Subject: Parcel quadcopter for yachts at anchor

We are a small workshop that builds aircraft to order, each for a single customer. Harbour agents keep asking us for a delivery quadcopter that carries goods from the quay to a yacht at anchor. We expect to build about 20 a year. Damaged pieces will come back to our own bench, so they should be replaceable singly.

It carries 2 kg of goods, up to 240 x 240 x 100 mm, in a carton that stays on board. The yacht lies up to 6 km out; the aircraft goes there, hands over and returns on one charge. Yachts swing at anchor, so it must receive their ship identification signals.

It must not land on the yacht. Because of masts and rigging it stays up to 20 m above the deck, and the carton must be on deck within a minute, set down gently and let go without anyone touching it. A power failure must not release the carton. If anything catches in the rigging, the aircraft must be able to get free.

It returns without the carton and lands on a hard quay at up to 1.5 m/s, undamaged. The landing pad allows a circle of 2.1 m over the rotor tips. Take-off mass with the goods is at most 14 kg. For transport one person takes it down with nothing more than hex keys, and no piece may then exceed 750 x 600 x 450 mm. It must not be possible to put it back together wrongly.

It works in salt air, with spray and the odd shower. Before anyone handles it, they must be able to make the rotors dead by hand from outside, whatever the software is doing, while navigation stays on.

The designer's answer:

I start with the mass, because everything hangs on it. I budget 10 kg for the aircraft, 0.2 kg for the carton and 2 kg for the goods, and with 0.2 kg in hand I size the hover for 12.4 kg: 122 N, or 30.5 N a rotor. For gusts and climbing I want nearly twice that, so each rotor must reach 56 N.

**Rotors and energy**

A large propeller saves hover power, but it has to travel on its arm. A 762 mm one is longer than the 750 mm allowed for a piece. A 559 mm one needs about 660 / 559 = 1.18 times the induced power. I take 660 mm on a motor diagonal of 1,200 mm, which leaves 188 mm between neighbouring discs.

Each propeller asks 1.0 N m at about 46 turns a second in the loaded hover, or 290 W, and 1.8 N m at full thrust. A direct-drive outrunner of 100 rpm/V, rated at 1.2 N m with a peak of 1.8, needs no gearbox, but full thrust takes all of that peak: a bench run must show the 56 N, or the motor must grow. At its peak it draws 1.8 / 0.0955 = 19 A, and the controller takes 60 A. Two sealed 6900 bearings, 24 mm apart, carry the rotor.

The four shafts take 1.16 kW, so with losses I expect about 32 A from 44.4 V. At 15 m/s, 6 km takes 6.7 minutes: 3.6 Ah out, 1.1 Ah for two minutes of hover, and 2.7 Ah back at the lower mass. That makes 7.4 Ah. A battery of 8 Ah leaves too little reserve, and 16 Ah adds 1.6 kg and lands on the 14 kg limit. I choose two six-cell packs of 10 Ah in series. They slide in from the tail on off-centre rails, which also stop a pack that is the wrong way round.

**From 20 metres up to the deck**

A bare hook on a line is lightest, but the carton would swing under it in cruise and somebody would have to unhook it. Instead a small gondola holds the carton, goes down with it on a winch line, lets go and comes home. In flight it is docked close under the body, with little room to swing.

The drum holds 25 m of 0.6 mm polyethylene line, wound from 26 to 47 mm. At 360 rpm the line runs at 0.5 m/s on the bare core and nearly 0.9 m/s on the top layer. The hanging load is 26 N, so the top layer asks 26 x 0.0232 = 0.60 N m of a gearmotor rated at 0.75. Its brake closes when power fails. The drum lies 130 mm ahead of the sheave, which keeps the fleet angle at 2 degrees, so the line lays itself.

A mast on the gondola rises through a funnel into a guide tube. A 3 mm key runs down the mast's helical flanks and turns the gondola nose first from any heading. Then a sprung bolt drops 3.2 mm into a notch. At full thrust the bolt carries 26 x 224 / 122 = 48 N, against 300 N allowed, with or without power.

Four 5 mm stainless rods with bent toes hold the carton's lid from inside. One servo crank moves both pairs through links. Shut, it stands 10 degrees past centre on a stop, so the load keeps it shut. The gondola has its own battery and radio, because only the line reaches it.

If the line pulls over 50 N while the gondola is out, the winch pays out; if the pull stays, a hot wire cuts it. The rotors have 102 N in hand over the hover, so the aircraft can hold its place meanwhile.

**Landing on springs**

At 10 kg and 1.5 m/s a landing brings 11.3 J. Stiff legs that stop it in 5 mm would see over 550 N a foot. I make the legs leaf springs of 4 mm 7075-T6: four feet at 200 N over about 38 mm take 15 J, which covers the weight's own work too. In 5 mm 6061-T6 the same load would come close to yield, and the stiffer leg would land harder. The knee is rolled to an inside radius of 40 mm, because this temper cracks in a sharp bend.

The legs' pitching moments would go badly into the 4 mm lower plate. With 44 N m a side, a strip 64 mm wide would sag over 2 mm between the arm roots, and the pack bays have 1 mm to spare. So a milled 6061 longeron under each edge carries both legs of its side. Two dowels beside the screws take each leg's twist, and a leg can be changed alone.

**Arms that come off**

With fixed arms the frame is over 900 mm square. Hinged arms would fold, but their power leads would flex at every fold and a damaged arm would stay attached. I let each arm plug in. A spigot enters a socket, a pin in a slot clocks it, and an M36 x 1 collar pulls it home, locked by one set screw. The key is on top for anticlockwise rotors and at the side for clockwise ones, so the two hands cannot be swapped. Two power wires and the signal leads mate blind inside. A short in an arm could start a fire, so each has its own 25 A fuse on the power board: above the 19 A peak, and below what its silicone wires and its 30 A connector bear. The tubes have 1 mm walls. At the root socket's mouth 56 N x 498 mm = 28 N m gives 44 MPa in the 30 mm stub, far below the 276 at yield, even tripled at a pin's hole.

**Making twenty a year**

No piece justifies a mould. Body shells, gondola, mast and rockers are sintered PA12, mostly with 1.6 mm walls, and the shells end at the arm roots to suit the printer. The tinted windows are printed resin. Plates are laser-cut, tray and brackets are laser-cut and bent 5052, and couplings, motor parts and drum are turned. Cross pins set the arms' length and angle, so sawn tube is good enough. Motors' windings and magnets, propellers, packs, gearmotor, servo and all electronics but the power board are bought.

Assembly starts at the lower plate: dock, longerons, tray, winch and power board, then root sockets and upper plate. Shells, legs and fairings follow. Arms and gondola are built aside. In service the tail comes off by two thumb screws and carries no lead; the nose comes off by one screw and opens the winch. The cables stay inside.

**Check**

- Goods: met for size; 268 x 274 mm inside, 121 mm high under the ledges, for 240 x 240 x 100. Not shown for 2 kg: at full thrust the card lid bears 2.2 x 9.81 x 224 / 122 = 40 N, and has to be tested wet.
- 6 km and back: to be tested; 7.4 of 10 Ah by estimate. Power grows as mass to the 1.5, so 1 kg of parachute would make it 4.7 x 1.12 + 2.7 x 1.15 = 8.4 Ah, which leaves little reserve.
- Ship signals: met, by a receiver with its own antenna.
- 20 m within a minute: met; 25 m of line, 40 s at the slowest layer, which leaves 20 s to slow down for the deck.
- Gentle, untouched release: to be tested on a moving deck.
- No release on power failure: met by bolt and over-centre latch; open for the brake, whose order must ask for more than the 0.60 N m at the drum.
- Getting free: to be tested. A cut loses the gondola with the carton, so the gondola may be lowered or raised only while the drop camera shows nobody beneath.
- Landing at 1.5 m/s: to be tested. I estimate 390 MPa at the leg's root, and with 1 kg of parachute 209 N a foot and 390 x 209 / 200 = 408 MPa, against 503 at yield, so a landing much harder than this bends a leg. Both sums take four feet at once; one foot first has to be worked out before release.
- Rotor circle: met, 1,860 of 2,100 mm.
- Take-off mass: met by budget, about 12.4 of 14 kg. With the parachute it is up to 13.4 kg, too near the limit to call before the aircraft is weighed. The rotors then reach only 224 / 131 = 1.7 times the hover, which takes 1.0 x 13.4 / 12.4 = 1.08 of the rated 1.2 N m, so gusts and motor heat have to be tested.
- Transport: met. The body is 608 x 536 x 395 mm, within 750 x 600 x 450, an arm with its propeller 660 mm long, and hex keys suffice. The parachute finds no room inside the shells, and may rise at most 450 - 395 = 55 mm above their crown.
- Wrong assembly: met for arms, packs, the propellers' hands and the safety switch's plug; missed for a propeller put on upside down, which its even screw circle allows. The propellers stay on for transport. On one screw circle both hands would fit any motor, so the clockwise ones and their motors have theirs at 18 mm and the others at 16: a wrong pair is 1 mm out at each screw, and the holes give 0.2. Against upside down, one screw of the four has to move 10 degrees round its circle: the holes are then 8 x sin 5 = 0.7 mm out at best. A two-way plug on the switch would also fit a throttle socket, so it has a four-way one, which fits nowhere else. Missed too for the board's other plugs: the throttle ones fit each other's sockets and the converters' live ones, and the winch's fits the cutter's. Each needs its own key.
- Single replacement: met for legs and whole arms; missed for the stub tubes, which are bonded to their root sockets, fairings and arm sockets, and for other bonded pieces, such as the antennas and those within an arm. I ask the buyer whether each bonded group may be one spare.
- Salt and spray: to be tested. The body is vented and drained, not sealed; the power board is varnished and the speed controllers are potted. The longerons, root and arm sockets, spigots, motor bases and other pieces of bare 6061 touch stainless steel and need anodising.
- Dead rotors by hand: met while the rotors stand still, missed while they turn. A switch cuts rotors, winch and cutter in hardware and leaves navigation on; a pull-out key cuts everything but the gondola's own small battery. For turning rotors it needs a hand-held radio stop that cuts their power without the software; false trips in flight must be ruled out.

Some weak spots are left. The carton hangs 55 mm below the feet, and the loaded legs give another 38 x 30.5 / 200 = 6 mm. So a stand for the loaded start goes with each aircraft: four blocks of 90 mm, joined into a U of 420 x 580 mm lest it tip, and open in front, where the carton slides in. The 29 mm left under the carton let it pass below the open toes, which swing down as they open and take 26. The stand is cleared off the pad before the aircraft returns. The flight controller winches an undelivered carton down onto the quay before it lands. Losing one rotor loses the aircraft, perhaps onto people. It needs a parachute that stops the rotors as it opens, and that takes at most 1 kg of the 14 - 12.4 = 1.6 kg in hand, to spare the range; its opening from 20 m and its cost in range have to be tested. Switch and key sit on the flank, reached between two discs only 188 mm apart, so they are for stopped rotors only.

The model that follows has neither the stand nor the keyed plugs nor the moved screw nor the radio stop nor the parachute nor the anodising nor the brake's holding torque yet. All seven hold up its release, and so does the buyer's answer on spares.

design.py (build123d, millimetres) builds the pieces and their assembly, and ends with product, the parts list, where each made piece names the folder of its shop programs. Its other words: bodies: what moves as one, the first standing still; joins: how the copies of a body hold; joints: a tree, each at 0 in the pose drawn; stops: copies that meet at the end of a range; loops: pins that close a linkage; couples: gears, screws, belts and cables; cables: drawn only; order: each copy with the way it comes from, and how far; show: about six seconds of the product at work; carries: the load of its use; yearly: how many are made in a year; spec: the ratings, loads, sizes and flows of such a product; drives: what moves each axis; tools: tool points with their payload; balances: it walks, flies, swims or balances. Part 1 of 4:

FILE: design.py
"""Parcel quadcopter: four direct-drive rotors on plug-in arms, and a gondola that is winched down with the carton."""

import functools
import math
from bisect import bisect

from build123d import *

# The airframe's sizes run from the middle of the plane of the arms; the nose points to -y.

# ---- Layout
ARM_HEIGHT = 344  # the plane of the arms, hovering with the carton just on the deck; it lands on its legs only when empty
REACH = 600
ARM_ANGLES = (225, 135, 45, 315)  # front right, rear right, rear left, front left; the first and third rotor turn anticlockwise
BLADE_ANGLES = (80, 8, 88, 22)
PARCEL_Y = -54  # middle of the rods and of the carton
LINE_Y = PARCEL_Y  # winch line, over the parcel so that it hangs level

# ---- Holes and fits
CLEAR = {3: 3.4, 4: 4.5, 5: 5.5}
PIN_D, PIN_L = 3, 6
PIN_HOLE, PIN_SLIP = 2.97, 3.03  # reamed in metal: for a pressed pin, and where it passes into the mating piece
NYLON_PLAY, NYLON_SEAT = 0.2, 0.05  # holes in nylon, as sintered: over a loose pin, and over a bonded one, whose seat is then drilled clean
SLOT_TRAVEL = 0.8  # of two locating pins, the second stands in a slot that points at the first and is so much longer than wide
E_CLIPS = {3: (2.3, 6, 0.6), 4: (3.2, 7, 0.6), 10: (8, 16, 1)}  # DIN 6799 by shaft: groove, outside, thickness
CAP_HEADS = {4: 7, 5: 8.5}  # ISO 4762
COUNTERSINK = 6.72  # ISO 10642, M3
PILOT = 2.3  # for 2.9 tapping screws in nylon
CLINCH_HOLE = 4.2  # M3 clinch nuts and standoffs
INSERT_HOLE = 4
BOND = 0.1  # play in a bonded seat
TUBE_PLAY, TUBE_GAP = 0.3, 0.5  # for tube as drawn and sawn: play across its bonded seats, and room at its ends, so that the cross pins alone set the length
HEX_POST, POST_STUD = 5.5, 4  # M3 spacers, screwed into tapped holes

# ---- Fuselage. Rows: y, half width, bottom, top, widest line, fullness above, fullness below
FUSELAGE = (
    (-299, 0, 14, 14, 14, 1.8, 2.1),
    (-280, 45, -25, 54, 14, 1.8, 2.1),
    (-260, 61, -40, 72, 14, 1.8, 2.1),
    (-230, 73, -55, 90, 15, 1.9, 2),
    (-200, 80, -65, 101, 15, 2, 2),
    (-165, 84, -71, 106, 14, 2.1, 2.1),
    (-120, 84, -76, 102, 11, 2.2, 2.1),
    (-70, 82, -87, 93, 4, 2.3, 2.4),
    (-20, 80, -100, 79, -6, 2.5, 2.7),
    (40, 78, -103, 62, -17, 2.6, 2.8),
    (100, 72, -102, 51, -21, 2.6, 2.8),
    (160, 62, -100, 44, -23, 2.5, 2.9),
    (200, 49, -91, 28, -26, 2.4, 2.8),  # tail
    (220, 36, -78, 12, -28, 2.3, 2.8),
    (240, 0, -30, -30, -30, 2.3, 2.8),
)
WALL = 1.6
LIP_OUT, LIP_IN, LIP_L = 1.9, 3.3, 6  # depths of a lip's faces under the skin, and its length
NOSE_SEAM, TAIL_SEAM, SEAM_GAP = -165, 155, 0.2
ROOT_FROM, ROOT_TO, ROOT_D0, ROOT_D1, ROOT_BLEND = 60, 196, 42, 34, 20
ROOT_SEAM = 99  # the shells end here, to suit the printer; a fairing carries each root on
SIDE_LIP, SIDE_LIP_H = (-34, 34), 3  # where the lower shell reaches into the upper
RIB_YS, RIB_T, RIB_DEPTH = (-100, 0), 1.6, 5
BLISTER_FROM, BLISTER_TO = (77, -200, 30), (80, -80, 15)
BLISTER = ((0, 0), (6, 7), (10, 32), (7, 72), (0, 121))  # radius, length
CATCH_X, CATCH_Z, CATCH_W, CATCH_T, CATCH_L, BARB = 80.2, 20, 10, 1.6, 24, 0.9
NOSE_SCREW_Y, NOSE_SCREW_Z = -158, -70.5
VISOR = ((-310, 50), (-276, 48), (-239, 44), (-249, 33), (-262, 24.5), (-310, 18))  # y, z
VISOR_DEPTH, LEDGE = 0.4, 4
CHIN_AT, CHIN_SLOPE, CHIN_T = (0, -245, -47), 25, 1.6
CHIN = ((38, 43), (31, -4), (26, -30), (15, -47), (0, -51))  # half outline: x, length along the chin
CHIN_BACK, SLIT_FROM, SLIT_TO, SLIT_W = 29, -41, 17, 3
CHIN_LIP_R, CHIN_LIP_OUT, CHIN_LIP = 14, 3, (-0.6, 1.1, 1.6, 1.6, 1.6)  # rounded lip round the chin: radius, how far out its crest lies, and its height at each point of the outline
SHELL_BOSSES = ((59, -120), (57, 118))
CROWN_LUGS, CROWN_Z, LUG_T = ((70, -152), (49, 151)), 6, 3  # screws of the upper shell, reached through nose and tail
TAIL_SCREW_X, TAIL_SCREW_Z, BOSS_D = 52, -18, 9
THUMB_L, THUMB_THREAD, THUMB_CLIP, THUMB_COLLAR, THUMB_KNOB = 50, 4, 8, (6, 8), (12, 4)  # the tail's captive screws; the clip's place runs from the tip
THUMB_Y, CLIP_ROOM = TAIL_SEAM - THUMB_THREAD + THUMB_L, (7, 11)
OUTLET_ZS, OUTLET_L, OUTLET_W = (-12, -22, -32, -42, -52), 36, 4
WHIP_AT, WHIP_RISE, WHIP_D, WHIP_L = (43, 144, -88), 2.5, 7, 165  # rooted in the lower shell, so that the tail comes off without a lead
SWITCH_AT, SWITCH_D, SWITCH_L, SWITCH_PAD = (-80, 0, -14), 12, 20, 3
KEY_AT, KEY_PAD, KEY_L = (-72, -27, -68), (42, 15), 14  # main key: a plug that closes the packs' minus lead
GNSS_Y, GNSS_Z, GNSS_D, GNSS_H, GNSS_PITCH = -130, 78, 46, 12, 56
SENSOR_AT, SENSOR_Z, SENSOR_D, SENSOR_L = (26, -40), -90.5, 6, 12  # dock limit switch

# ---- Dock: the gondola's mast rises into a guide tube, whose key runs down the mast's cam and turns it nose first; then a bolt latches it
DOCK_D, DOCK_BORE, DOCK_Z, DOCK_TOP, DOCK_PLAY = 22, 18, -87, -3, 0.3
FAIRLEAD_D, FAIRLEAD_BORE, FAIRLEAD_H, FAIRLEAD_L = 24, 17.6, 6, 12  # narrower than the tube: a leaning line bears on this ring and on the eyelet only
FAIRLEAD_R, FAIRLEAD_BELL = 5, 4.5  # radius and depth of its bell mouth
FAIRLEAD_MOUTH = FAIRLEAD_BORE + 2 * (FAIRLEAD_R - math.sqrt(FAIRLEAD_R**2 - FAIRLEAD_BELL**2))
FAIRLEAD_OUT = ((FAIRLEAD_D, 0, 0.2), (FAIRLEAD_D, FAIRLEAD_L, 0.2))
FAIRLEAD_IN = ((FAIRLEAD_BORE, FAIRLEAD_BELL), (FAIRLEAD_BORE, FAIRLEAD_H, 0.3), (DOCK_D + TUBE_PLAY, FAIRLEAD_H), (DOCK_D + TUBE_PLAY, FAIRLEAD_L, 0.2))
DOCK_R, DOCK_H = FAIRLEAD_D / 2 + DOCK_PLAY, 16  # throat and depth of the funnel in the belly
DOCK_PITCH, DOCK_FLANGE, DOCK_TURN = 32, 4, 35
DOCK_KEY_Z, DOCK_KEY_R, DOCK_KEY_L = -56.5, 6.5, 8  # a round pin, whose end stays outside the line's reach
MAST_D, MAST_CORE, MAST_BORE, MAST_TOP, MAST_PITCH = 17, 12, 4, -8, 14
MAST_TIP, MAST_TIP_BORE, MAST_CONE = 3.6, 2, 5  # the tip passes the key however far off centre it comes, and its cone then centres the core
CAM_Z, CAM_RISE = -34, 21  # at any heading the key meets the cam before the saddle could meet the belly
CAM_RIDGE = 165  # degrees from the slot: a gondola that trails tail first in the wind meets a flank, not the ridge
EYELET_D, EYELET_BORE, EYELET_H, CUTTER = 6, 1.5, 3, (18, 10, 6)
SOLENOID, SOLENOID_X, SOLENOID_PITCH = (15, 22, 16), -24, 12  # hung under the lower plate
BOLT, BOLT_L, BOLT_Z, BOLT_TIP, BOLT_STROKE, BOLT_PLAY = (6, 5), 22, -42, 5.3, 4, 0.5  # its tip lies 3.2 deep in the mast's notch

# ---- Frame
LOWER_T, UPPER_T, PLATE_GAP = 4, 2, 59  # the lower plate ties the two longerons together
DECK = PLATE_GAP / 2  # inner faces of the plates
UNDER = -DECK - LOWER_T
OVER = DECK + UPPER_T
LOWER_OUTLINE = ((18, -251), (31, -230), (52, -210), (59, -194), (64, -127), (64, 122), (48, 134), (48, 143))
LOWER_WINDOWS = ((44, -177, 18, 40), (0, -139, 36, 40), (14, -82, 22, 14),  # x, y, width, length
                 *((x, y, width, length) for x, width in ((-15, 30), (20, 20)) for y, length in ((14, 48), (122, 28))))
UPPER_OUTLINE = ((35, -128), (35, -76), (62, -50), (62, -38), (52, -22), (52, 22), (62, 38), (62, 50), (48, 63))
UPPER_WINDOWS = ((0, -96, 44, 44), (0, 16, 28, 30))
ROOT_U, ROOT_T, ROOT_W, ROOT_D, ROOT_L = 66, 10, 26, 35, 36  # root socket: its place on the arm, post and boss
ROOT_FLOOR, ROOT_HOLE, ROOT_PITCH, ROOT_PIN = 2, 24, 15, 27
ROOT_FIT = 4.1  # close holes, drilled in a jig, so that the screws locate each root socket
PACK = (65, 175, 58)
PACK_Y, PACK_ZS = -15, (-DECK, UNDER - 1 - PACK[2])
PLUG_X, PLUG_DROP, PLUG, PLUG_PLAY, POLE_X, SOCKET_L = 17, 14, (21, 10), 0.3, 5.5, 21  # XT90
CONTACT_D, CONTACT_L, CONTACT_GRIP, SHROUD_L = 4.5, 7, 0.04, 9  # XT90: split pins, drawn free, that spring into their sleeves
RAIL_X, RAIL_W, RAIL_H, RAIL_PLAY = 5, 4.6, 2.6, 0.2  # off-centre rail under each pack: it leads the plug home, and stops a pack that is the wrong way round
RAIL_FROM, RAIL_TO, RAIL_PEGS = -10, 141, (60, 132)
LINER, LINER_Y = (50, 14, 1.5), 50  # PTFE-faced foam that presses each pack down on its rail, drawn free
PULL_X, PULL_W, PULL_H, PULL_L, PULL_T = 23, 14, 34, 22, 1.5  # finger loop on the pack's end
TRAY_T, TRAY_W, TRAY_FROM, TRAY_TO, TRAY_FLANGE = 1, 67, -12, 143, 48
TRAY_H = PACK[2] + 1 + TRAY_T
TRAY_TABS, TRAY_TAB_L, TRAY_SCREW_X, TRAY_RELIEF = (-2, 133), 20, 42, 5
TRAY_WINDOWS, TRAY_WINDOW_L, TRAY_SPINE, TRAY_RAIL, TRAY_CORNER = (27, 92), 50, 16, 17, 5
GUIDE_T, GUIDE_H, GUIDE_LEAD = 3, 12, 8  # rails beside the upper pack
BRACKET_T, BRACKET_R = 2.5, 2.5  # bent brackets
STOP_Y, STOP_W, STOP_H, STOP_FOOT, STOP_PITCH, STOP_SCREW, SOCKET_PITCH = -18, 38, 28, 18, 20, 12, 29
CAMERA_Y, CAMERA_Z, CAMERA_W, CAMERA_H, CAMERA_FOOT, CAMERA_PITCH, CAMERA_SCREW = -251, 33, 28, 76, 17, 16, 12
COMPUTER_Y, COMPUTER_HOLES, COMPUTER_POST = -140, [(x, y) for x in (-24.5, 24.5) for y in (-39, 19)], 6
RANGER, RANGER_Z, RANGER_SCREW_Z = (28, 18, 22), -18, -12  # on the camera bracket, over the chin panel and ahead of the carton's corners
LENS_PITCH, LENS_D, SHROUD_WALL, SHROUD_GAP = 15, 10, 1, 0.3
# Units on the lower plate: middle, size, pitch of the two screws, turn
CONVERTER = dict(at=(8, -203), size=(30, 48, 12), pitch=38, turn=90)
LINK_RADIO = dict(at=(44, -140), size=(18, 30, 8), pitch=20, turn=0)
DRIVER = dict(at=(8, -172), size=(24, 36, 12), pitch=20, turn=90)
SUPPLY = dict(at=(-45, -140), size=(18, 30, 8), pitch=20, turn=0)
DROP_CAMERA, DROP_LENS_L = dict(at=(14, -225), size=(16, 26, 12), pitch=20, turn=90), 16  # looks straight down, through the plate and the chin panel
BOARD_Y, BOARD_W, BOARD_FROM, BOARD_TO, BOARD_T, BOARD_POST = -109, 64, -43, 72, 1.6, 10
BOARD_NOTCH, BOARD_NOTCH_Y = DOCK_D + 3, LINE_Y - BOARD_Y  # round the dock guide
BOARD_CORNER, BOARD_HOLE, PACK_WIRE_HOLE, ARM_WIRE_HOLE = 3, 3.2, 4.4, 2.5
BOARD_HOLES = ((-27, -38), (27, -38), (-19, 66), (19, 66))
BOARD_Z = BOARD_POST - DECK
PACK_PADS = {"lower minus": (8.5, 26), "lower plus": (19.5, 26), "upper minus": (19.5, 15), "upper plus": (19.5, 2)}
ARM_PAD_X, ARM_PAD_YS = 28, {"front": (67, 60, 52), "rear": (40, 33, 25)}  # plus, minus, signal
LOOM_PLUG, CONVERTER_PLUG, WINCH_PLUG, SUPPLY_PLUG, SWITCH_PLUG, PLUG_H = (-9, -38), (13, -38), (28, -26), (-27, -26), (-20.5, -9.5), 6
CUTTER_PLUG = (-19, BOARD_NOTCH_Y)
XH_PITCH, STEADY_WAYS, SWITCHED_WAYS = 2.5, 2, 3  # JST XH: the plugs behind the safety switch have an empty middle way, so that they fit no steady supply
SWITCH_WAYS = 4  # the safety switch's own plug, with its leads at the ends: a two-way one would also fit a throttle socket
FUSE, FUSE_X, FUSE_YS = (10, 3, 3), 20, (34, 40)  # one for each arm, on the power board
ISOLATORS, ISOLATOR_D, ISOLATOR_H = [(x, y) for x in (-29, 29) for y in (-121, -43)], 10, 16
ISOLATOR_CAP, ISOLATOR_WAIST = 4.5, 6  # 1.2 N/mm in all under 50 g: 25 Hz, where the rotors hover at 46 and their blades pass at 92
SHELF_Y, SHELF, CONTROLLER = -82, (68, 90, 2), (44, 84, 12)
RADIO_X, RADIO_Y, RADIO_PITCH, RADIO_POST = 18, 16, 64, 4

# ---- Arms; places are measured along the arm from the middle
STUB_D, TUBE_D, TUBE_WALL = 30, 32, 1
COUPLING_U = 343  # shoulder in the socket, where the connector parts
STUB_FROM, STUB_TO = ROOT_U + ROOT_FLOOR + TUBE_GAP, COUPLING_U - TUBE_GAP
TUBE_FROM, TUBE_TO = 365 + TUBE_GAP, 530 - TUBE_GAP
FAIRING_D, FAIRING_FLARE = 33, 34
COLLAR_U, SOCKET_U, SPIGOT_U, SLEEVE_U = 324, 325, 344, 502
KEY_U, KEY_SLOT, SOCKET_PIN_U, SPIGOT_PIN_U, SLEEVE_PIN_U = 352, 3.05, 339.5, 380, 516  # the key guides for the last 8, the connector mates in the last 5.5
KEY_TURNS = {1: 0, -1: 90}  # by hand: the key is on top in the anticlockwise arms and at the side in the others, so that they can't be swapped
CONNECTOR, CONNECTOR_NOSE, CONNECTOR_PLAY = (8, 16, 12), (6, 14, 6), 0.2
BUSH_FLOOR, BUSH_WINDOW, BUSH_WALL, PLUG_BUSH_L = 2, (5, 13), 1.6, 42
RECEPTACLE_U, PLUG_U = COUPLING_U - CONNECTOR[2], COUPLING_U + 0.5
THREAD_D, THREAD_PITCH = 36, 1  # coupling
# Turned pieces: outside and inside as (diameter, z) or (diameter, z, chamfer)
SOCKET_OUT = ((THREAD_D, 0, 0.6), (THREAD_D, 10.25), (34.5, 11), (34.5, 37, 0.3))
STUB_SEAT, TUBE_SEAT, SPIGOT_D = STUB_D + TUBE_PLAY, TUBE_D + TUBE_PLAY, TUBE_D - 2 * TUBE_WALL - TUBE_PLAY
SOCKET_IN = ((STUB_SEAT, 0, 0.5), (STUB_SEAT, 18), (27, 18), (27, 37, 0.8))
SPIGOT_OUT = ((26.95, 0, 0.8), (26.95, 18), (34.5, 18, 0.3), (34.5, 21, 0.3), (SPIGOT_D, 21), (SPIGOT_D, 46, 0.4))
SPIGOT_IN = ((22, 0, 0.3), (22, 22), (27, 24.5), (27, 46, 0.3))
SEAL_GROOVE = (24.6, 13, 2)  # diameter, z, width: O-ring 24 x 1.5
COLLAR_OUT = ((40, 0, 0.6), (40, 44, 0.8))
COLLAR_IN = ((THREAD_D, 0), (THREAD_D, 10), (34.9, 10), (34.9, 41), (32.4, 41), (32.4, 44, 0.3))
COLLAR_RELIEF = (36.4, 10, 3)
LOCK_U, LOCK_D, LOCK_L = 356, 2.5, 3  # set screw under the collar
LOCK_GROOVE = (33.9, LOCK_U - SOCKET_U - 2, 4)
SLEEVE_D, SLEEVE_STRAIGHT, SLEEVE_ROUND, NECK_D, SLEEVE_L = 40, 35, 16, 19.9, 66
SLEEVE_NECK = SLEEVE_STRAIGHT + math.sqrt(SLEEVE_ROUND**2 - (SLEEVE_ROUND - (SLEEVE_D - NECK_D) / 2) ** 2)
SLEEVE_IN = ((TUBE_SEAT, 0, 0.5), (TUBE_SEAT, 28), (31, 28), (31, 42), (14, 48), (14, SLEEVE_L, 0.5))

# ---- Motor pods; the arm comes from -x
POD_D, CUP_H, CUP_WALL, CUP_DECK, LID_RECESS, LID_T = 91, 30, 1.2, 2, 3, 1
CUP_TOP = CUP_H / 2
CUP_OUT = ((POD_D, -CUP_TOP, 0.3), (POD_D, CUP_TOP, 1))
CUP_IN = ((POD_D - 2 * CUP_WALL, -CUP_TOP), (POD_D - 2 * CUP_WALL, LID_RECESS - CUP_TOP), (26, LID_RECESS - CUP_TOP), (26, CUP_TOP, 0.3))
CUP_BOSS_X, CUP_BOSS_W, CUP_CORNER, POST_D, POST_PCD = -29, 26, 5.5, 9, 81
NECK_SEAT, NECK_END, CUP_PIN_X = NECK_D + BOND, SLEEVE_U + SLEEVE_L + TUBE_GAP - REACH, -38
MOTOR_PCD, LEAD_X, LEAD_HOLE, GROMMET_LIP = 35, 30, 12, 1.5
ESC, ESC_PITCH, DRAIN = (32, 56, 14), 40, (-22, 0, 3)
BASE_OUT = ((25.95, -1.5, 0.3), (25.95, 0), (44, 0, 0.3), (44, 6), (26, 6), (26, 14), (47, 14), (47, 15), (43.9, 15), (43.9, 22, 0.5), (26, 22), (26, 29, 0.3))
BASE_IN = ((21.99, -1.5, 0.3), (21.99, 4.5), (19.5, 4.5), (19.5, 22.5), (21.99, 22.5), (21.99, 29, 0.3))  # two 6900 bearings
BASE_VENTS, BASE_VENT_D = 8, 6
BEARING_ZS, STATOR_Z, STACK, MAGNET_Z = (13.5, 37.5), 30, 10, 29
BELL_Z, BELL_H, HUB_Z = 18, 29, 53
BELL_OUT = ((POD_D, 0, 0.8), (POD_D, BELL_H, 1), (24, BELL_H), (24, HUB_Z - BELL_Z, 0.3))
BELL_IN = ((87.1, 0, 0.3), (87.1, 23), (86, 23), (86, 27.2), (8, 27.2, 0.3), (8, HUB_Z - BELL_Z))
BELL_GROOVES, GROOVE_W, GROOVE_D = (6.5, 14, 21.5), 2, 89.2
BELL_VENTS, BELL_VENT_D, BELL_VENT_PCD = 6, 20, 56
SHAFT_Z, CLIP_Z, SHIM, SHAFT_THREAD = 10, 12, (10.1, 13, 0.5), 7.5
WAVE_SPRING = (10.2, 13, 0.5)  # between the shaft's collar and the upper bearing: it preloads both bearings
JOURNAL = 9.98  # ground, a slip fit in the inner rings
SHAFT_OUT = ((JOURNAL, 0, 0.4), (JOURNAL, 34), (13, 34), (13, 35.2), (8.03, 35.2), (8.03, 42.5), (7.9, 43), (7.9, 47, 0.5))
CLIP_GROOVE = (8, 1.95, 1.05)  # DIN 6799 size 8
HUB_L, HUB_W, HUB_CORNER, HUB_BORE = 66, 36, 14, 8.1
HUB_PCDS = {1: 16, -1: 18}  # by hand, so that no propeller fits a motor that turns the other way
SEAT_T, PROP_T, CLAMP_T = 2, 2.5, 3
# Blade rows: radius, chord, y of the leading edge, its height over the hub's middle, pitch angle, thickness
BLADE = (
    (30, 24, 12, 0, 0, 2.3), (48, 24, 12, 0, 0, 2.3), (64, 28, 13, 0.3, 4, 2.6), (82, 40, 16, 0.6, 13, 3.6), (102, 57, 20, 0.8, 19, 4.6),
    (135, 68, 23, 1, 21, 5), (165, 65, 22, 1, 18, 4.4), (195, 58, 20, 0.8, 14, 3.6), (235, 47, 16, 0.5, 9.5, 2.8), (275, 36, 11, 0, 6.5, 2),
    (302, 27, 6, -0.5, 5, 1.6), (316, 21, 2, -2, 4, 1.6), (324, 15, -2, -8, 3, 2.2), (330, 7, -8, -19, 2, 2.4),
)
AEROFOIL = ((1, 0.06), (0.7, 0.46), (0.35, 0.62), (0.1, 0.42), (0, 0), (0.1, -0.3), (0.35, -0.38), (0.7, -0.24), (1, -0.06))

# ---- Legs. Rake: fall of the knee's bend line toward the tail; knee: y, z and chord; edges: (x, y) where they leave the shell; foot: front and rear y
# They are leaf springs of 7075-T6, which take a landing at 1.5 m/s
LEG_T, LEG_X, FOOT_Z, FOOT_R = 4, 187, -289, 8
LEG_R = 40  # inside the knee, which is rolled across the grain; this hard temper cracks in a sharp one
FRONT_LEG = dict(slope=40, rake=2, knee=(-234, -159, 42), edges=((66, -106), (70, -50)), blend=40, foot=(-257, -228),
                 root=(-106, -61), heel=((57, -106), (62, -70)), screws=(-98, -74), dowels=(-90.5, -66.5), hole_l=15)
REAR_LEG = dict(slope=42, rake=12, knee=(260, -241, 46), edges=((61, 73), (50, 134)), blend=0, foot=(258, 280),
                root=(73, 120), heel=((57, 80), (51.5, 113)), screws=(87, 106), dowels=(79, 98), hole_l=11)
LEG_ROOT_X, LEG_SEAT_X, LEG_PLAY, ACCESS_D = 38, 45, 1, 9.5  # each root takes two M5 screws, and two dowels, in a hole and a slot, against its twist
DOWEL_D, DOWEL_L, DOWEL_IN, DOWEL_HOLE, DOWEL_SLIP = 4, 16, 6, 3.97, 4.03  # they stand proud, to be drawn when a leg is changed

# ---- Longerons: one under each edge of the lower plate carries both legs of its side, so that their pitching moments meet in it
SPAR_X, SPAR_Y, SPAR_H, SPAR_FLANGE, SPAR_WEB = (39, 64), (-114, 113), 22, 4, 4.5
SPAR_BAY, SPAR_NOTCH, SPAR_CORNER = (-62, 66), (49, 36), 8.5  # between the seats it is an angle, notched for the tray's tab
SPAR_POST = ((SPAR_X[0], 57), (72, SPAR_Y[1]), (-83, UNDER))  # x, y and z of the post that reaches down to the rear leg
SPAR_POCKET = dict(at=(54.5, 90), size=(11, 38), depth=19)
SPAR_HOLES = ((47, -109), (47, -82.5), (44, 77), (44, 105))
SPAR_HOLE_LS = (14, 14, 11, 11)

# ---- Winch: in the nose, where it is reached by one screw. Its line runs aft to a sheave over the dock
WINCH_SKEW, WINCH_SPAN, WINCH_Z = 16, 130, 1  # the span keeps the fleet angle at 2 degrees, so that the line lays itself
SHEAVE_R, SHEAVE_Z, SHEAVE_W, SHEAVE_RIM = 8, 14, 5, 19
TENSION, TENSION_X, TENSION_PITCH = (18, 22, DECK - 5), -13, 14  # body of the sensor that carries the sheave
FLANGE_D, CORE_D, DRUM_FROM, DRUM_TO = 56, 26, 8.5, 17.5  # places along the drum run from its hub, at the motor
DRUM_MIDDLE = (DRUM_FROM + DRUM_TO) / 2
DRUM_OUT = ((14, 0, 0.3), (14, 7), (FLANGE_D, 7, 0.3), (FLANGE_D, DRUM_FROM), (CORE_D, DRUM_FROM), (CORE_D, DRUM_TO), (FLANGE_D, DRUM_TO), (FLANGE_D, 19, 0.3),
            (10.4, 19), (10.4, 20.5), (8.008, 20.5), (8.008, 25.5, 0.3))
DRUM_BORE, DRUM_BORE_L, DRUM_SCREW_Z, LINE_HOLE = 6, 11, 3.5, (3, DRUM_MIDDLE + 2)
LINE_D, LINE_L, WOUND_D = 0.6, 25000, 47  # wound at 65% fill
GUARD_FROM, GUARD_L, GUARD_GAP, GUARD_WALL, GUARD_WINDOW = 6.5, 16, 0.25, 2, (9, 26)  # the gap to the flanges is less than half the line
GUARD_W, GUARD_CORNER, GUARD_PITCH, GUARD_PLACES = 48, 8, 40, (10, 19)
MOUNT_AT, MOUNT_W, MOUNT_T, MOUNT_PILOT, MOUNT_PCD = -8, 30, 6, 14, 20
PILLOW_AT, PILLOW_W, PILLOW_T, PILLOW_SEAT, PILLOW_HOLE = DRUM_OUT[-2][1], 24, 7, (15.99, 5), 13.5  # boss on the guard, for a 688 bearing
MOUNT_PITCH, MOUNT_DOWELS, WINCH_DOWEL_L, WINCH_DOWEL_IN = 14, 24, 8, 4.5
GEARMOTOR_D, GEARMOTOR_L, SHAFT_FLAT = 26, 80, 2.5

# ---- Gondola. Rows: z, half width, front, rear, widest line, fullness behind, fullness ahead
GONDOLA = (
    (-143, 0, -25, -25, -25, 2.8, 2.2),
    (-141, 44, -66, 18, -24, 2.8, 2.2),
    (-137, 63, -88, 42, -23, 3, 2.2),
    (-130, 81, -104, 64, -20, 3, 2.2),
    (-119, 92, -117, 83, -17, 3.2, 2.3),
    (-107, 93, -129, 82, -23, 3.2, 2.5),
    (-96, 85, -133, 66, -34, 3.2, 3),
    (-86, 75, -136, 15, -60, 3, 3.4),
    (-76, 64, -140, -45, -92, 3, 3.6),
    (-69, 56, -142, -85, -113, 3, 3.6),
    (-63, 0, -118, -118, -118, 3, 3.6),
)
SADDLE_GAP, PAD_GAP = 2.5, 0.2
SCOOP_FROM, SCOOP_TO, SCOOP_R = (99, -145, -60), (106, 35, -56), 45  # hollow of each shoulder, behind the horn
PANEL_LINE, PANEL_LINE_W, PANEL_LINE_DEPTH = ((50, -130), (61, -100), (64, -53), (64, 90)), 0.8, 0.4  # joint of the belly panel, on each side
SPLIT_Z, SPLIT_SLOPE = -107, 3  # the crease between pan and hood, over the carton's middle
HOOD_SCREWS = [(x * s, y) for x, y in ((50, -74), (22, 50)) for s in (-1, 1)]
HOOD_FLOOR, WELL_D, WELL_BORE = -116, 9.5, 6.4
MAGNET_TOP, MAGNET_D, MAGNET_H = -95.8, 6, 3
WEB_X, WEB_T, WEB_TOP, ANCHOR_Z = 8, 3, -112, -103
ROD_D, ROD_SPLAY, ROD_X, ROD_Y, ROD_BEND, TOE_L = 5, 27, 71, 114, 8, 18  # x and y where the rods enter the carton
ROD_PIN_D, ROD_PIN_L, ROD_PIN_AT, ROD_SEAT, ROD_BOSS, ROD_CAP = 2, 12, 6, 12, 14, 3
FRONT_ROCKER = dict(way=-1, pivot=(-106, -90), rod_top=-89, swing=12, exit_z=-110, slot=13.5)
REAR_ROCKER = dict(way=1, pivot=(10, -115), rod_top=-113, swing=17, exit_z=-135, slot=17)
AXLE_D, BAR_D, LEVER_D, LEVER_W = 4, 13, 12, 10
AXLE, LEVER_PIN = (AXLE_D, 2 * (WEB_X + WEB_T) + 0.3), (PIN_D, LEVER_W + 0.3)  # clevis pins: diameter, and length from head to clip
CRANK_Y, CRANK_Z, CRANK_R, CRANK_SLOPE, CRANK_X, CRANK_D, CRANK_T, HORN_PCD = -45, -128, 5.5, -6.5, 1.2, 22, 3, 14
PAST_CENTRE = 10  # shut, the parcel's weight presses the rear link onto its stop
LINK_L, LINK_W, LINK_T, LINK_HOLE = 49.5, 7, 2, PIN_SLIP
SERVO, SERVO_X, SERVO_Y = (34, 30, 10), 12, -53
SERVO_LUGS = ((24, -73), (24, -33), (40, -33))
CRANK_WAY, CRANK_LIFT = CRANK_D + 1, 2.5  # hole in the web: the servo comes out sideways with its crank, and the mast stays in
CELL, CELL_AT, RECEIVER, RECEIVER_AT = (30, 56, 14), (-29.5, -78, -119), (20, 30, 6), (-26, -16, -128)
JACK_AT, JACK_PAD, JACK_L, PAN_DRAINS = (-58, -10, -133.5), 3, 13, (-14, 0, 14)  # sunk in the underside

# ---- Carton
CARTON, CARTON_TOP, CARD = (274, 280, 154), -190, 3
TAPE_W, TAPE_DROP, TAPE_T = 44, 74, 0.2
TOE_SLOT = ((66, 121), (55, 106), (55, 78), (85, 78), (85, 117), (80, 121))  # shut, a toe reaches 14 past its end; open, it is 7 clear all round
LEDGE_DROP, LEDGE_L = 27, 60  # on a slack line the toes stand on two ledges under the slots, before the rods can pinch the lid

BOTTOM = (Align.CENTER, Align.CENTER, Align.MIN)
TOP = (Align.CENTER, Align.CENTER, Align.MAX)


# ---- Helpers
def sin(degrees):
    return math.sin(math.radians(degrees))


def cos(degrees):
    return math.cos(math.radians(degrees))


def tan(degrees):
    return math.tan(math.radians(degrees))


def circle_of(count, diameter, start=0):
    return [(diameter / 2 * cos(start + 360 * k / count), diameter / 2 * sin(start + 360 * k / count)) for k in range(count)]


def both_sides(half):
    """A closed outline from its half on +x."""
    return [*half, *((-x, y) for x, y in reversed(half) if x)]


def zone(x=(-300, 300), y=(-400, 400), z=(-300, 300)):
    return Solid.make_box(x[1] - x[0], y[1] - y[0], z[1] - z[0], Plane((x[0], y[0], z[0])))


def peg(diameter, start, direction, length):
    return Solid.make_cylinder(diameter / 2, length, Plane(start, z_dir=direction))


def chamfered(side, inside=False):
    """One side of a turned piece as (diameter, z), with its chamfers drawn out."""
    into = 9 if inside else -9
    chain = [(side[0][0] + into, side[0][1]), *side, (side[-1][0] + into, side[-1][1])]
    points = []
    for before, here, after in zip(chain, chain[1:], chain[2:]):
        if len(here) == 2:
            points.append(here)
            continue
        for other in (before, after):
            step = Vector((other[0] - here[0]) / 2, other[1] - here[1]).normalized() * here[2]
            points.append((round(here[0] + 2 * step.X, 3), round(here[1] + step.Y, 3)))
    return points


def half_section(outside, inside=None):
    """The sketch that a turned piece is revolved from."""
    bore = chamfered(inside, True) if inside else [(0, outside[0][1]), (0, outside[-1][1])]
    with BuildSketch(Plane.XZ) as section:
        Polygon(*((d / 2, z) for d, z in chamfered(outside) + bore[::-1]), align=None)
    return section.sketch


def ring_section(inner, outer, z, width):
    return half_section(((outer, z), (outer, z + width)), ((inner, z), (inner, z + width)))


def hole_and_slot(pins, width):
    """Seats for two locating pins: the hole sets the place, and the slot only the direction."""
    hole, slot = (Vector(pin) for pin in pins)
    with BuildSketch() as seats:
        with Locations(hole):
            Circle(width / 2)
        SlotCenterPoint(slot, slot + (slot - hole).normalized() * SLOT_TRAVEL / 2, width)
    return seats.sketch


def make_turned(outside, inside=None):
    with BuildPart() as part:
        revolve(half_section(outside, inside), Axis.Z)
    return part.part


def faired(knots, rows, t):
    """The row at t, on a smooth curve through the given rows."""
    k = min(max(bisect(knots, t) - 1, 0), len(knots) - 2)
    slopes = []
    for i in (k, k + 1):
        a, b = max(i - 1, 0), min(i + 1, len(knots) - 1)
        slopes.append([(v - u) / (knots[b] - knots[a]) for u, v in zip(rows[a], rows[b])])
    h = knots[k + 1] - knots[k]
    s = (t - knots[k]) / h
    return [(1 + 2 * s) * (1 - s) ** 2 * a + s * (1 - s) ** 2 * h * p + s * s * (3 - 2 * s) * b + s * s * (s - 1) * h * q for a, b, p, q in zip(rows[k], rows[k + 1], *slopes)]


def hull(rows, depth, upright=False):
    """A smooth closed body lofted through rows along y (upright: along z), at a depth under its skin."""
    first, last = rows[0][0], rows[-1][0]
    knots = [math.acos(1 - 2 * (row[0] - first) / (last - first)) for row in rows]

    def skin(t, turn):
        _, half, low, high, widest, above, below = faired(knots, rows, t)
        across, up = math.sin(turn), -math.cos(turn)
        power, height = (above, high - widest) if up > 0 else (below, widest - low)
        radius = (abs(across) ** power + abs(up) ** power) ** (-1 / power)
        return Vector(half * radius * across, first + (last - first) * (1 - math.cos(t)) / 2, widest + height * radius * up)

    def under(t, turn):
        normal = (skin(t + 0.01, turn) - skin(t - 0.01, turn)).cross(skin(t, turn + 0.01) - skin(t, turn - 0.01))
        return skin(t, turn) - normal.normalized() * depth

    sections, tip = [], 0.12 if upright else 0.03
    for k in range(25):
        points = [under(tip + (math.pi - 2 * tip) * k / 24, math.pi * i / 10) for i in range(20)]
        station = sum(p.Y for p in points) / 20
        points = [(p.X, station if k in (0, 24) else p.Y, p.Z) for p in points]
        sections.append(Wire([Edge.make_spline([Vector(x, z, y) if upright else Vector(x, y, z) for x, y, z in points], periodic=True, parameters=list(range(21)))]))
    return Solid.make_loft(sections)


@functools.cache
def fuselage(depth):
    return hull(FUSELAGE, depth)


@functools.cache
def gondola(depth):
    return hull(GONDOLA, depth, upright=True)


def along_arm(angle, station):
    """Z runs outward along the arm, X points down."""
    return Plane((station * cos(angle), station * sin(angle), 0), x_dir=(0, 0, -1), z_dir=(cos(angle), sin(angle), 0))


@functools.cache
def rooted_fuselage(depth):
    """The fuselage with the four arm roots blended in."""
    with BuildPart() as body:
        add(fuselage(depth))
        with Locations(*(along_arm(angle, ROOT_FROM) for angle in ARM_ANGLES)):
            Cone(ROOT_D0 / 2 - depth, ROOT_D1 / 2 - depth, ROOT_TO - ROOT_FROM, rotation=(0, 0, 270), align=BOTTOM)
        joints = [edge for edge in body.edges().filter_by(GeomType.BSPLINE) if abs((edge @ 0.5).X) > ROOT_D0]
        fillet(joints, ROOT_BLEND + depth)
    return body.part


@functools.cache
def blisters():
    with BuildPart() as blister:
        with BuildSketch(Plane.XZ):
            with BuildLine():
                Spline(*BLISTER, tangents=((1, 0.2), (-0.2, 1)), tangent_scalars=(1, 1))
                Line(BLISTER[-1], BLISTER[0])
            make_face()
        revolve(axis=Axis.Z)
    aft = Vector(BLISTER_TO) - Vector(BLISTER_FROM)
    left = Plane(BLISTER_FROM, x_dir=aft.cross(Vector(0, 0, -1)), z_dir=aft) * blister.part
    return [left, left.mirror(Plane.YZ)]


# ---- Legs
def knee_plane(leg):
    """At the corner of the left leg's knee: x points outward, y along the bend."""
    y, z, _ = leg["knee"]
    return Plane((LEG_X, y, z), x_dir=(1, 0, 0), z_dir=(0, sin(leg["rake"]), cos(leg["rake"])))


def knee_length(leg):
    """From the knee's corner to each end of its bend, at mid thickness."""
    return (LEG_R + LEG_T / 2) * tan((90 - leg["slope"]) / 2)


def leg_plane(leg):
    """The middle of the sloping blade: x runs up it from the bend, y aft, z down and inward."""
    knee = knee_plane(leg)
    up = knee.z_dir * sin(leg["slope"]) - knee.x_dir * cos(leg["slope"])
    return Plane(knee.origin + up * knee_length(leg), x_dir=up, z_dir=up.cross(knee.y_dir))


def on_blade(leg, x, y, lift=0):
    """The point over (x, y) on the blade's middle, or lifted off it."""
    plane = leg_plane(leg).offset(-lift)
    return Vector(x, y, plane.origin.Z - (Vector(x, y, plane.origin.Z) - plane.origin).dot(plane.z_dir) / plane.z_dir.Z)


def blade_outline(leg):
    (front, rear), chord = leg["edges"], leg["knee"][2]
    corners = (front, *((LEG_ROOT_X, y) for y in leg["root"]), rear)
    return [(0, -chord / 2), *(tuple(leg_plane(leg).to_local_coords(on_blade(leg, *corner)))[:2] for corner in corners), (0, chord / 2)]


def foot_outline(leg):
    """The upright part, along and across the bend from the knee's corner."""
    chord, sole = leg["knee"][2], (tuple(knee_plane(leg).to_local_coords(Vector(LEG_X, y, FOOT_Z)))[1:] for y in leg["foot"])
    return [(-chord / 2, -knee_length(leg)), *sole, (chord / 2, -knee_length(leg))]


def blade_sketch(leg):
    """The blade in its plane; an inside corner at its root is blended."""
    outline = blade_outline(leg)
    with BuildSketch() as blade:
        Polygon(*outline, align=None)
        if leg["blend"]:
            fillet(blade.vertices().sort_by_distance(outline[1])[0], leg["blend"])
    return blade.sketch


def seat_plane(leg):
    """The longeron's face that the left leg lies on; z points out of it."""
    return leg_plane(leg).offset(-LEG_T / 2)


def on_seat(leg, kind, side=1):
    """Where a leg's screws or dowels enter the seat; z points out of it."""
    down = seat_plane(leg).z_dir
    mouths = [on_blade(leg, LEG_SEAT_X, y, LEG_T / 2) for y in leg[kind]]
    return [Plane((side * mouth.X, mouth.Y, mouth.Z), z_dir=(side * down.X, down.Y, down.Z)) for mouth in mouths]


def leg_holes(leg, kind):
    return [tuple(leg_plane(leg).to_local_coords(mouth.origin))[:2] for mouth in on_seat(leg, kind)]


def make_leg(leg, side):
    knee = knee_plane(leg)
    bend_start = knee.offset(-knee_length(leg))
    dowel_seats = hole_and_slot(leg_holes(leg, "dowels"), DOWEL_SLIP)
    with BuildPart() as part:
        with BuildSketch(Plane(knee.origin, x_dir=knee.y_dir, z_dir=knee.x_dir)) as upright:
            Polygon(*foot_outline(leg), align=None)
            fillet(upright.vertices().sort_by(Axis.Y)[:2], FOOT_R)
        extrude(amount=LEG_T / 2, both=True)
        with BuildSketch(bend_start):
            Rectangle(LEG_T, leg["knee"][2])
        revolve(axis=Axis(bend_start.origin - knee.x_dir * (LEG_R + LEG_T / 2), -knee.y_dir), revolution_arc=90 - leg["slope"])
        with BuildSketch(leg_plane(leg)):
            add(blade_sketch(leg))
            with Locations(*leg_holes(leg, "screws")):
                Circle(CLEAR[5] / 2, mode=Mode.SUBTRACT)
            add(dowel_seats, mode=Mode.SUBTRACT)
        extrude(amount=LEG_T / 2, both=True)
        if side < 0:
            mirror(about=Plane.YZ, mode=Mode.REPLACE)
    return part.part


def make_front_left_leg():
    return make_leg(FRONT_LEG, 1)


def make_front_right_leg():
    return make_leg(FRONT_LEG, -1)


def make_rear_left_leg():
    return make_leg(REAR_LEG, 1)


def make_rear_right_leg():
    return make_leg(REAR_LEG, -1)


def heel_plane(leg):
    """The facet at a seat's outer edge, square to it, that keeps the longeron clear of the shell; z points outward."""
    start, end = (on_blade(leg, x, y, LEG_T / 2) for x, y in leg["heel"])
    return Plane(start, x_dir=end - start, z_dir=seat_plane(leg).z_dir.cross(end - start))


def spar_cuts():
    """The bay under the flange and the notch in it, seen from above; both are open inward."""
    cuts = []
    for edge, middle, length in ((SPAR_X[1] - SPAR_WEB, sum(SPAR_BAY) / 2, SPAR_BAY[1] - SPAR_BAY[0]), (SPAR_NOTCH[0], TRAY_TABS[0], SPAR_NOTCH[1])):
        with BuildSketch() as cut:
            with Locations((edge, middle)):
                RectangleRounded(edge - SPAR_X[0] + SPAR_CORNER, length, SPAR_CORNER, align=(Align.MAX, Align.CENTER))
        cuts.append(cut.sketch)
    return cuts


def spar_pocket():
    with BuildSketch() as pocket:
        with Locations(SPAR_POCKET["at"]):
            SlotOverall(*SPAR_POCKET["size"][::-1], rotation=90)
    return pocket.sketch


def make_longeron(side):
    (bay, notch), bar = spar_cuts(), (UNDER - SPAR_H, UNDER)
    with BuildPart() as part:
        add(zone(SPAR_X, (0, SPAR_Y[1]), bar))
        for block, leg in (((SPAR_X, (SPAR_Y[0], 0), bar), FRONT_LEG), (SPAR_POST, REAR_LEG)):
            with BuildPart():
                add(zone(*block))
                split(bisect_by=seat_plane(leg), keep=Keep.BOTTOM)
                split(bisect_by=heel_plane(leg), keep=Keep.BOTTOM)
        extrude(Plane.XY.offset(UNDER - SPAR_FLANGE) * bay, amount=-SPAR_H, mode=Mode.SUBTRACT)
        extrude(Plane.XY.offset(UNDER) * notch, amount=-SPAR_H, mode=Mode.SUBTRACT)
        extrude(Plane.XY.offset(UNDER) * spar_pocket(), amount=-SPAR_POCKET["depth"], mode=Mode.SUBTRACT)
        add([peg(CLEAR[4], (x, y, UNDER), (0, 0, -1), SPAR_FLANGE) for x, y in ROOT_SCREWS if x > 0], mode=Mode.SUBTRACT)
        add([peg(5, (x, y, UNDER), (0, 0, -1), depth) for (x, y), depth in zip(SPAR_HOLES, SPAR_HOLE_LS)], mode=Mode.SUBTRACT)
        for leg in (FRONT_LEG, REAR_LEG):
            for kind, diameter in (("screws", 5), ("dowels", DOWEL_HOLE)):
                add([peg(diameter, mouth.origin, -mouth.z_dir, leg["hole_l"]) for mouth in on_seat(leg, kind)], mode=Mode.SUBTRACT)
        if side < 0:
            mirror(about=Plane.YZ, mode=Mode.REPLACE)
    return part.part


def make_left_longeron():
    return make_longeron(1)


def make_right_longeron():
    return make_longeron(-1)


def leg_passage(leg):
    """The slot in the shell that the left leg slides through, with room for it to spring; and the two slots to its screws and dowels, which are also the drains."""
    with BuildPart() as passage:
        with BuildSketch(leg_plane(leg)):
            add(blade_sketch(leg))
            offset(amount=LEG_PLAY, kind=Kind.INTERSECTION)
        extrude(amount=LEG_T / 2 + LEG_PLAY, both=True)
        with BuildSketch(leg_plane(leg)):
            for screw, dowel in zip(leg_holes(leg, "screws"), leg_holes(leg, "dowels")):
                SlotCenterPoint((Vector(screw) + Vector(dowel)) / 2, screw, ACCESS_D)
        extrude(amount=70)
    return passage.part


# ---- Shells
@functools.cache
def mid_body():
    """The fuselage between nose and tail, before it is parted at the arms."""
    with BuildPart() as body:
        add(rooted_fuselage(0))
        add(blisters())
        add(zone((-ROOT_SEAM, ROOT_SEAM), (NOSE_SEAM, TAIL_SEAM)), mode=Mode.INTERSECT)
        add(fuselage(LIP_OUT) & zone(y=(TAIL_SEAM, TAIL_SEAM + LIP_L)))
        add(rooted_fuselage(WALL) & zone((LIP_L - ROOT_SEAM, ROOT_SEAM - LIP_L), (NOSE_SEAM - 1, TAIL_SEAM - LIP_L)), mode=Mode.SUBTRACT)
        add(fuselage(LIP_IN) & zone(y=(TAIL_SEAM - 2 * LIP_L, TAIL_SEAM + 2 * LIP_L)), mode=Mode.SUBTRACT)
        # each root ends in a ring that closes round the stub tube
        with BuildSketch(*(along_arm(angle, ROOT_TO) for angle in ARM_ANGLES)):
            Circle(STUB_D / 2 + 2 * BOND)
        extrude(amount=ROOT_FROM - ROOT_TO, mode=Mode.SUBTRACT)
    return body.part


def crown_planes():
    """Where the upper shell's bosses meet the lower shell's lugs: x points outward, z toward the screw's head."""
    return [Plane((side * x, y, CROWN_Z), x_dir=(side, 0, 0), z_dir=(0, y, 0)) for x, y in CROWN_LUGS for side in (-1, 1)]

def make_upper_shell():
    with BuildPart() as part:
        add(mid_body())
        split(bisect_by=Plane.XY, keep=Keep.TOP)
        for y in RIB_YS:
            add((fuselage(WALL / 2) & zone(y=(y, y + RIB_T), z=(OVER + LIP_L, 200))) - fuselage(RIB_DEPTH))
        # bosses for the satellite receiver
        seats = [(side * GNSS_PITCH / 2, GNSS_Y, GNSS_Z + GNSS_H) for side in (-1, 1)]
        for seat in seats:
            add(peg(BOSS_D - 1.5, Vector(seat) - (0, 0, GNSS_H - 2), (0, 0, 1), 40) & fuselage(WALL / 2))
            add(peg(PILOT, Vector(seat) - (0, 0, GNSS_H - 2), (0, 0, 1), 9), mode=Mode.SUBTRACT)
        with BuildPart(mode=Mode.PRIVATE) as bosses:
            with BuildSketch(*crown_planes()):
                with Locations((10, 0)):
                    SlotCenterToCenter(20, BOSS_D)
            extrude(amount=-9)
        add(bosses.part & fuselage(WALL / 2))
        add([peg(INSERT_HOLE, lug.origin, -lug.z_dir, 7) for lug in crown_planes()], mode=Mode.SUBTRACT)
        # keepers for the nose's catches, inside the blisters
        for side in (-1, 1):
            with Locations((side * (CATCH_X + 2), NOSE_SEAM + CATCH_L - 5, CATCH_Z)):
                Box(3.6, 22, CATCH_W + 2)
            with Locations((side * CATCH_X, NOSE_SEAM + CATCH_L - 2.5, CATCH_Z)):
                Box(2 * BARB + 0.6, 5.4, CATCH_W + 0.6, mode=Mode.SUBTRACT)
    return part.part


def dock_cone(drop):
    """The docking funnel round the line, lowered by so much."""
    return Solid.make_cone(DOCK_R, DOCK_R + DOCK_H, DOCK_H, Plane((0, LINE_Y, DOCK_Z - drop), z_dir=(0, 0, -1)))


def whip_plane(side):
    """At an antenna's root; z runs along it."""
    return Plane((side * WHIP_AT[0], *WHIP_AT[1:]), x_dir=(1, 0, 0), z_dir=(0, cos(WHIP_RISE), sin(WHIP_RISE)))


def pigtail_way(side):
    return Vector(-side, -1, 1).normalized()


KEY_PLANE = Plane(KEY_AT, x_dir=(0, 1, 0), z_dir=(1, 0, 0))  # on the main key's pad; z points inward


def make_lower_shell():
    with BuildPart() as part:
        add(mid_body())
        split(bisect_by=Plane.XY, keep=Keep.BOTTOM)
        add((fuselage(WALL / 2) & zone(y=SIDE_LIP, z=(-SIDE_LIP_H, 0))) + (fuselage(LIP_OUT + BOND) & zone(y=SIDE_LIP, z=(0, SIDE_LIP_H))) - fuselage(LIP_IN))
        with BuildPart(mode=Mode.PRIVATE) as fittings:
            for side in (-1, 1):
                for x, y in SHELL_BOSSES:
                    with BuildSketch(Plane.XY.offset(UNDER)):
                        with Locations((side * (x + 10), y)):
                            SlotCenterToCenter(20, BOSS_D - 1)
                    extrude(amount=-12)
                with BuildSketch(Plane.XZ.offset(-TAIL_SEAM)):
                    with Locations((side * (TAIL_SCREW_X + 10), TAIL_SCREW_Z)):
                        SlotCenterToCenter(20, BOSS_D)
                extrude(amount=10)
            add([dock_cone(-2.4), peg(2 * (DOCK_R + WALL), (0, LINE_Y, DOCK_Z), (0, 0, 1), 5)])
            add(peg(SENSOR_D + 4, (*SENSOR_AT, SENSOR_Z + 6), (0, 0, -1), 20))
            add(peg(BOSS_D + 1, (0, NOSE_SCREW_Y, NOSE_SCREW_Z + 3), (0, 0, -1), 10))
        add(fittings.part & fuselage(WALL / 2))
        # lugs that stand up against the upper shell's bosses, on the side of the screws' heads
        for seat in crown_planes()[::2]:
            down = -seat.y_dir.Z
            with BuildPart(mode=Mode.PRIVATE) as lug:
                with BuildSketch(seat):
                    Circle(BOSS_D / 2)
                    Polygon(*((x, down * z) for x, z in ((-BOSS_D / 2, 0), (-BOSS_D / 2, 16), (30, 16), (30, CROWN_Z + 0.5), (BOSS_D / 2, CROWN_Z + 0.5), (BOSS_D / 2, 0))[::-round(down)]), align=None)
                    Circle(CLEAR[3] / 2, mode=Mode.SUBTRACT)
                extrude(amount=LUG_T)
            trimmed = lug.part & fuselage(WALL / 2)
            add(trimmed)
            add(trimmed.mirror(Plane.YZ))
        # flat pad for the safety switch
        add(peg(SWITCH_D + 7, SWITCH_AT, (1, 0, 0), SWITCH_PAD))
        add(peg(SWITCH_D + 0.3, Vector(SWITCH_AT) - (5, 0, 0), (1, 0, 0), 10), mode=Mode.SUBTRACT)
        # sockets for the antennas
        for side in (-1, 1):
            whip = whip_plane(side)
            add(whip * make_turned(((WHIP_D + 3, -5, 2.5), (WHIP_D + 3, TAIL_SEAM - SEAM_GAP - WHIP_AT[1]))))
            add([peg(WHIP_D + 2 * BOND, whip.origin, whip.z_dir, 40), peg(4, whip.offset(1).origin, pigtail_way(side), 12)], mode=Mode.SUBTRACT)
        # hollow pad for the main key's socket
        with BuildPart(mode=Mode.PRIVATE) as pad:
            with BuildSketch(KEY_PLANE):
                RectangleRounded(*KEY_PAD, 4)
            extrude(amount=KEY_PAD[1])
        add(pad.part - fuselage(WALL / 2))
        with BuildSketch(KEY_PLANE.offset(BRACKET_T)):
            RectangleRounded(*(size - 2 * WALL for size in KEY_PAD), 4 - WALL)
        extrude(amount=KEY_PAD[1], mode=Mode.SUBTRACT)
        with BuildSketch(KEY_PLANE):
            RectangleRounded(*(size + 2 * PLUG_PLAY for size in PLUG), 2)
            with GridLocations(SOCKET_PITCH, 0, 2, 1):
                Circle(CLEAR[3] / 2)
        extrude(amount=BRACKET_T, mode=Mode.SUBTRACT)
        with BuildPart(mode=Mode.SUBTRACT):
            add([dock_cone(0), peg(2 * DOCK_R, (0, LINE_Y, DOCK_Z), (0, 0, 1), 5)])
            add(peg(SENSOR_D + 2 * BOND, (*SENSOR_AT, SENSOR_Z), (0, 0, 1), SENSOR_L))
            add(peg(CLEAR[3], (0, NOSE_SCREW_Y, NOSE_SCREW_Z + 5), (0, 0, -1), 10))
            add(peg(6.4, (0, NOSE_SCREW_Y, NOSE_SCREW_Z), (0, 0, -1), 10))
            for side in (-1, 1):
                add([peg(PILOT, (side * x, y, UNDER), (0, 0, -1), 10.5) for x, y in SHELL_BOSSES])
                add(peg(INSERT_HOLE, (side * TAIL_SCREW_X, TAIL_SEAM, TAIL_SCREW_Z), (0, -1, 0), 7))
        for leg in (FRONT_LEG, REAR_LEG):
            add([leg_passage(leg), leg_passage(leg).mirror(Plane.YZ)], mode=Mode.SUBTRACT)
    return part.part


def visor_window(grow):
    """The visor's outline seen from the side, drawn right across the nose."""
    with BuildPart() as window:
        with BuildSketch(Plane.YZ):
            with BuildLine():
                ThreePointArc(*VISOR[:3])
                ThreePointArc(*VISOR[2:5])
                Polyline(*VISOR[4:], VISOR[0])
            make_face()
            if grow:
                offset(amount=grow, kind=Kind.INTERSECTION)
        extrude(amount=100, both=True)
    return window.part


CHIN_PLANE = Plane(CHIN_AT, x_dir=(1, 0, 0), z_dir=(0, sin(CHIN_SLOPE), cos(CHIN_SLOPE)))


def chin_window(grow):
    with BuildPart() as window:
        with BuildSketch(CHIN_PLANE):
            with BuildLine():
                rim = Spline(*both_sides(CHIN))
                ThreePointArc(rim @ 1, (0, CHIN_BACK), rim @ 0)
            make_face()
            if grow:
                offset(amount=grow)
        extrude(amount=30, both=True)
    return window.part


def chin_lip():
    """A round bead, sunk in the skin but for its crest, that dies away toward the chin's rear corners."""
    rim, skin = Edge.make_spline([Vector(point) for point in both_sides(CHIN)]), fuselage(0).faces().sort_by(SortBy.AREA)[-1]
    centres = []
    for point, height in zip(both_sides(CHIN), CHIN_LIP + CHIN_LIP[-2::-1]):
        crest = Vector(point) + rim.tangent_at(Vector(point)).cross(Vector(0, 0, -CHIN_LIP_OUT))
        on_skin, normal = skin.find_intersection_points(Axis(CHIN_PLANE.from_local_coords(crest), CHIN_PLANE.z_dir))[0]
        centres.append(on_skin + normal * (height - CHIN_LIP_R))
    with BuildPart() as lip:
        with BuildLine():
            path = Spline(*centres)
        with BuildSketch(Plane(path @ 0, x_dir=(path % 0).cross(CHIN_PLANE.z_dir), z_dir=path % 0)):
            Circle(CHIN_LIP_R)
        sweep()
    return lip.part


def make_nose():
    with BuildPart() as part:
        add(fuselage(0))
        add(blisters())
        add(chin_lip())
        add(zone(y=(-400, NOSE_SEAM - SEAM_GAP)), mode=Mode.INTERSECT)
        # the wall stays thicker at the lip and round the two windows
        add((fuselage(WALL) & zone(y=(-400, NOSE_SEAM - LIP_L))) - visor_window(LEDGE) - chin_window(LEDGE + 2), mode=Mode.SUBTRACT)
        add(fuselage(LIP_IN), mode=Mode.SUBTRACT)
        # the lip runs straight, so that the nose slides off forward
        outer, inner = ((fuselage(depth) & zone(y=(-400, NOSE_SEAM - 1))).faces().sort_by(Axis.Y)[-1] for depth in (LIP_OUT, LIP_IN + 0.5))
        extrude(outer - inner, amount=LIP_L + 1, dir=(0, 1, 0))
        add(visor_window(0) - fuselage(WALL + BOND), mode=Mode.SUBTRACT)
        add([visor_window(-LEDGE), chin_window(0)], mode=Mode.SUBTRACT)
        for side in (-1, 1):
            tip = NOSE_SEAM + CATCH_L
            arm = [(CATCH_X - CATCH_T, NOSE_SEAM - LIP_L), (CATCH_X + 2, NOSE_SEAM - LIP_L), (CATCH_X + 2, NOSE_SEAM - 1), (CATCH_X, NOSE_SEAM - 1), (CATCH_X, tip - 5),
                   (CATCH_X + BARB, tip - 4), (CATCH_X + BARB, tip - 3), (CATCH_X - 0.5, tip), (CATCH_X - CATCH_T, tip)]
            with BuildSketch(Plane.XY.offset(CATCH_Z)):
                Polygon(*((side * x, y) for x, y in arm[::-side]), align=None)
            extrude(amount=CATCH_W / 2, both=True)
        # tongue for the locking screw
        add(zone((-12, 12), (NOSE_SEAM - SEAM_GAP, NOSE_SEAM + 20), (-100, NOSE_SCREW_Z + 10)), mode=Mode.SUBTRACT)
        add(zone((-4.5, 4.5), (NOSE_SEAM - LIP_L, NOSE_SCREW_Y + 4), (NOSE_SCREW_Z + 3.2, NOSE_SCREW_Z + 8.2)))
        add(peg(INSERT_HOLE, (0, NOSE_SCREW_Y, NOSE_SCREW_Z), (0, 0, 1), 10), mode=Mode.SUBTRACT)
    return part.part


def make_visor():
    with BuildPart() as part:
        add(fuselage(VISOR_DEPTH))
        add(visor_window(-0.25), mode=Mode.INTERSECT)
        add(fuselage(WALL), mode=Mode.SUBTRACT)
    return part.part


def make_chin_panel():
    """The range finder and the drop camera look through its tint. The slit lets the cooling air in, and parts the sender's window from the receiver's."""
    with BuildPart() as part:
        add(fuselage(LIP_IN + BOND))
        add(chin_window(LEDGE), mode=Mode.INTERSECT)
        add(fuselage(LIP_IN + BOND + CHIN_T), mode=Mode.SUBTRACT)
        with BuildSketch(CHIN_PLANE):
            with Locations((0, (SLIT_FROM + SLIT_TO) / 2)):
                SlotOverall(SLIT_TO - SLIT_FROM, SLIT_W, rotation=90)
        extrude(amount=30, both=True, mode=Mode.SUBTRACT)
    return part.part


RANGER_Y = CAMERA_Y - RANGER[1] / 2
LENSES = [(way * LENS_PITCH / 2, RANGER_Y) for way in (-1, 1)]


def make_ranger_shroud():
    """Two black tubes from the range finder's lenses down to the chin panel, so that no light comes back off the panel."""
    with BuildPart() as part:
        with BuildSketch(Plane.XY.offset(RANGER_Z)):
            with Locations((0, RANGER_Y)):
                RectangleRounded(*RANGER[:2], 2)
        extrude(amount=-WALL)
        add([peg(LENS_D + 2 * SHROUD_WALL, (x, y, RANGER_Z), (0, 0, -1), 30) for x, y in LENSES])
        add([peg(LENS_D, (x, y, RANGER_Z), (0, 0, -1), 30) for x, y in LENSES], mode=Mode.SUBTRACT)
        add(fuselage(LIP_IN + BOND + CHIN_T + SHROUD_GAP), mode=Mode.INTERSECT)
    return part.part


PAD, PAD_SQUEEZE, PAD_Z = (24, 5, 96), 1.5, -32  # foam between tail and packs, drawn free
PAD_Y = PACK_Y + PACK[1] - PAD_SQUEEZE
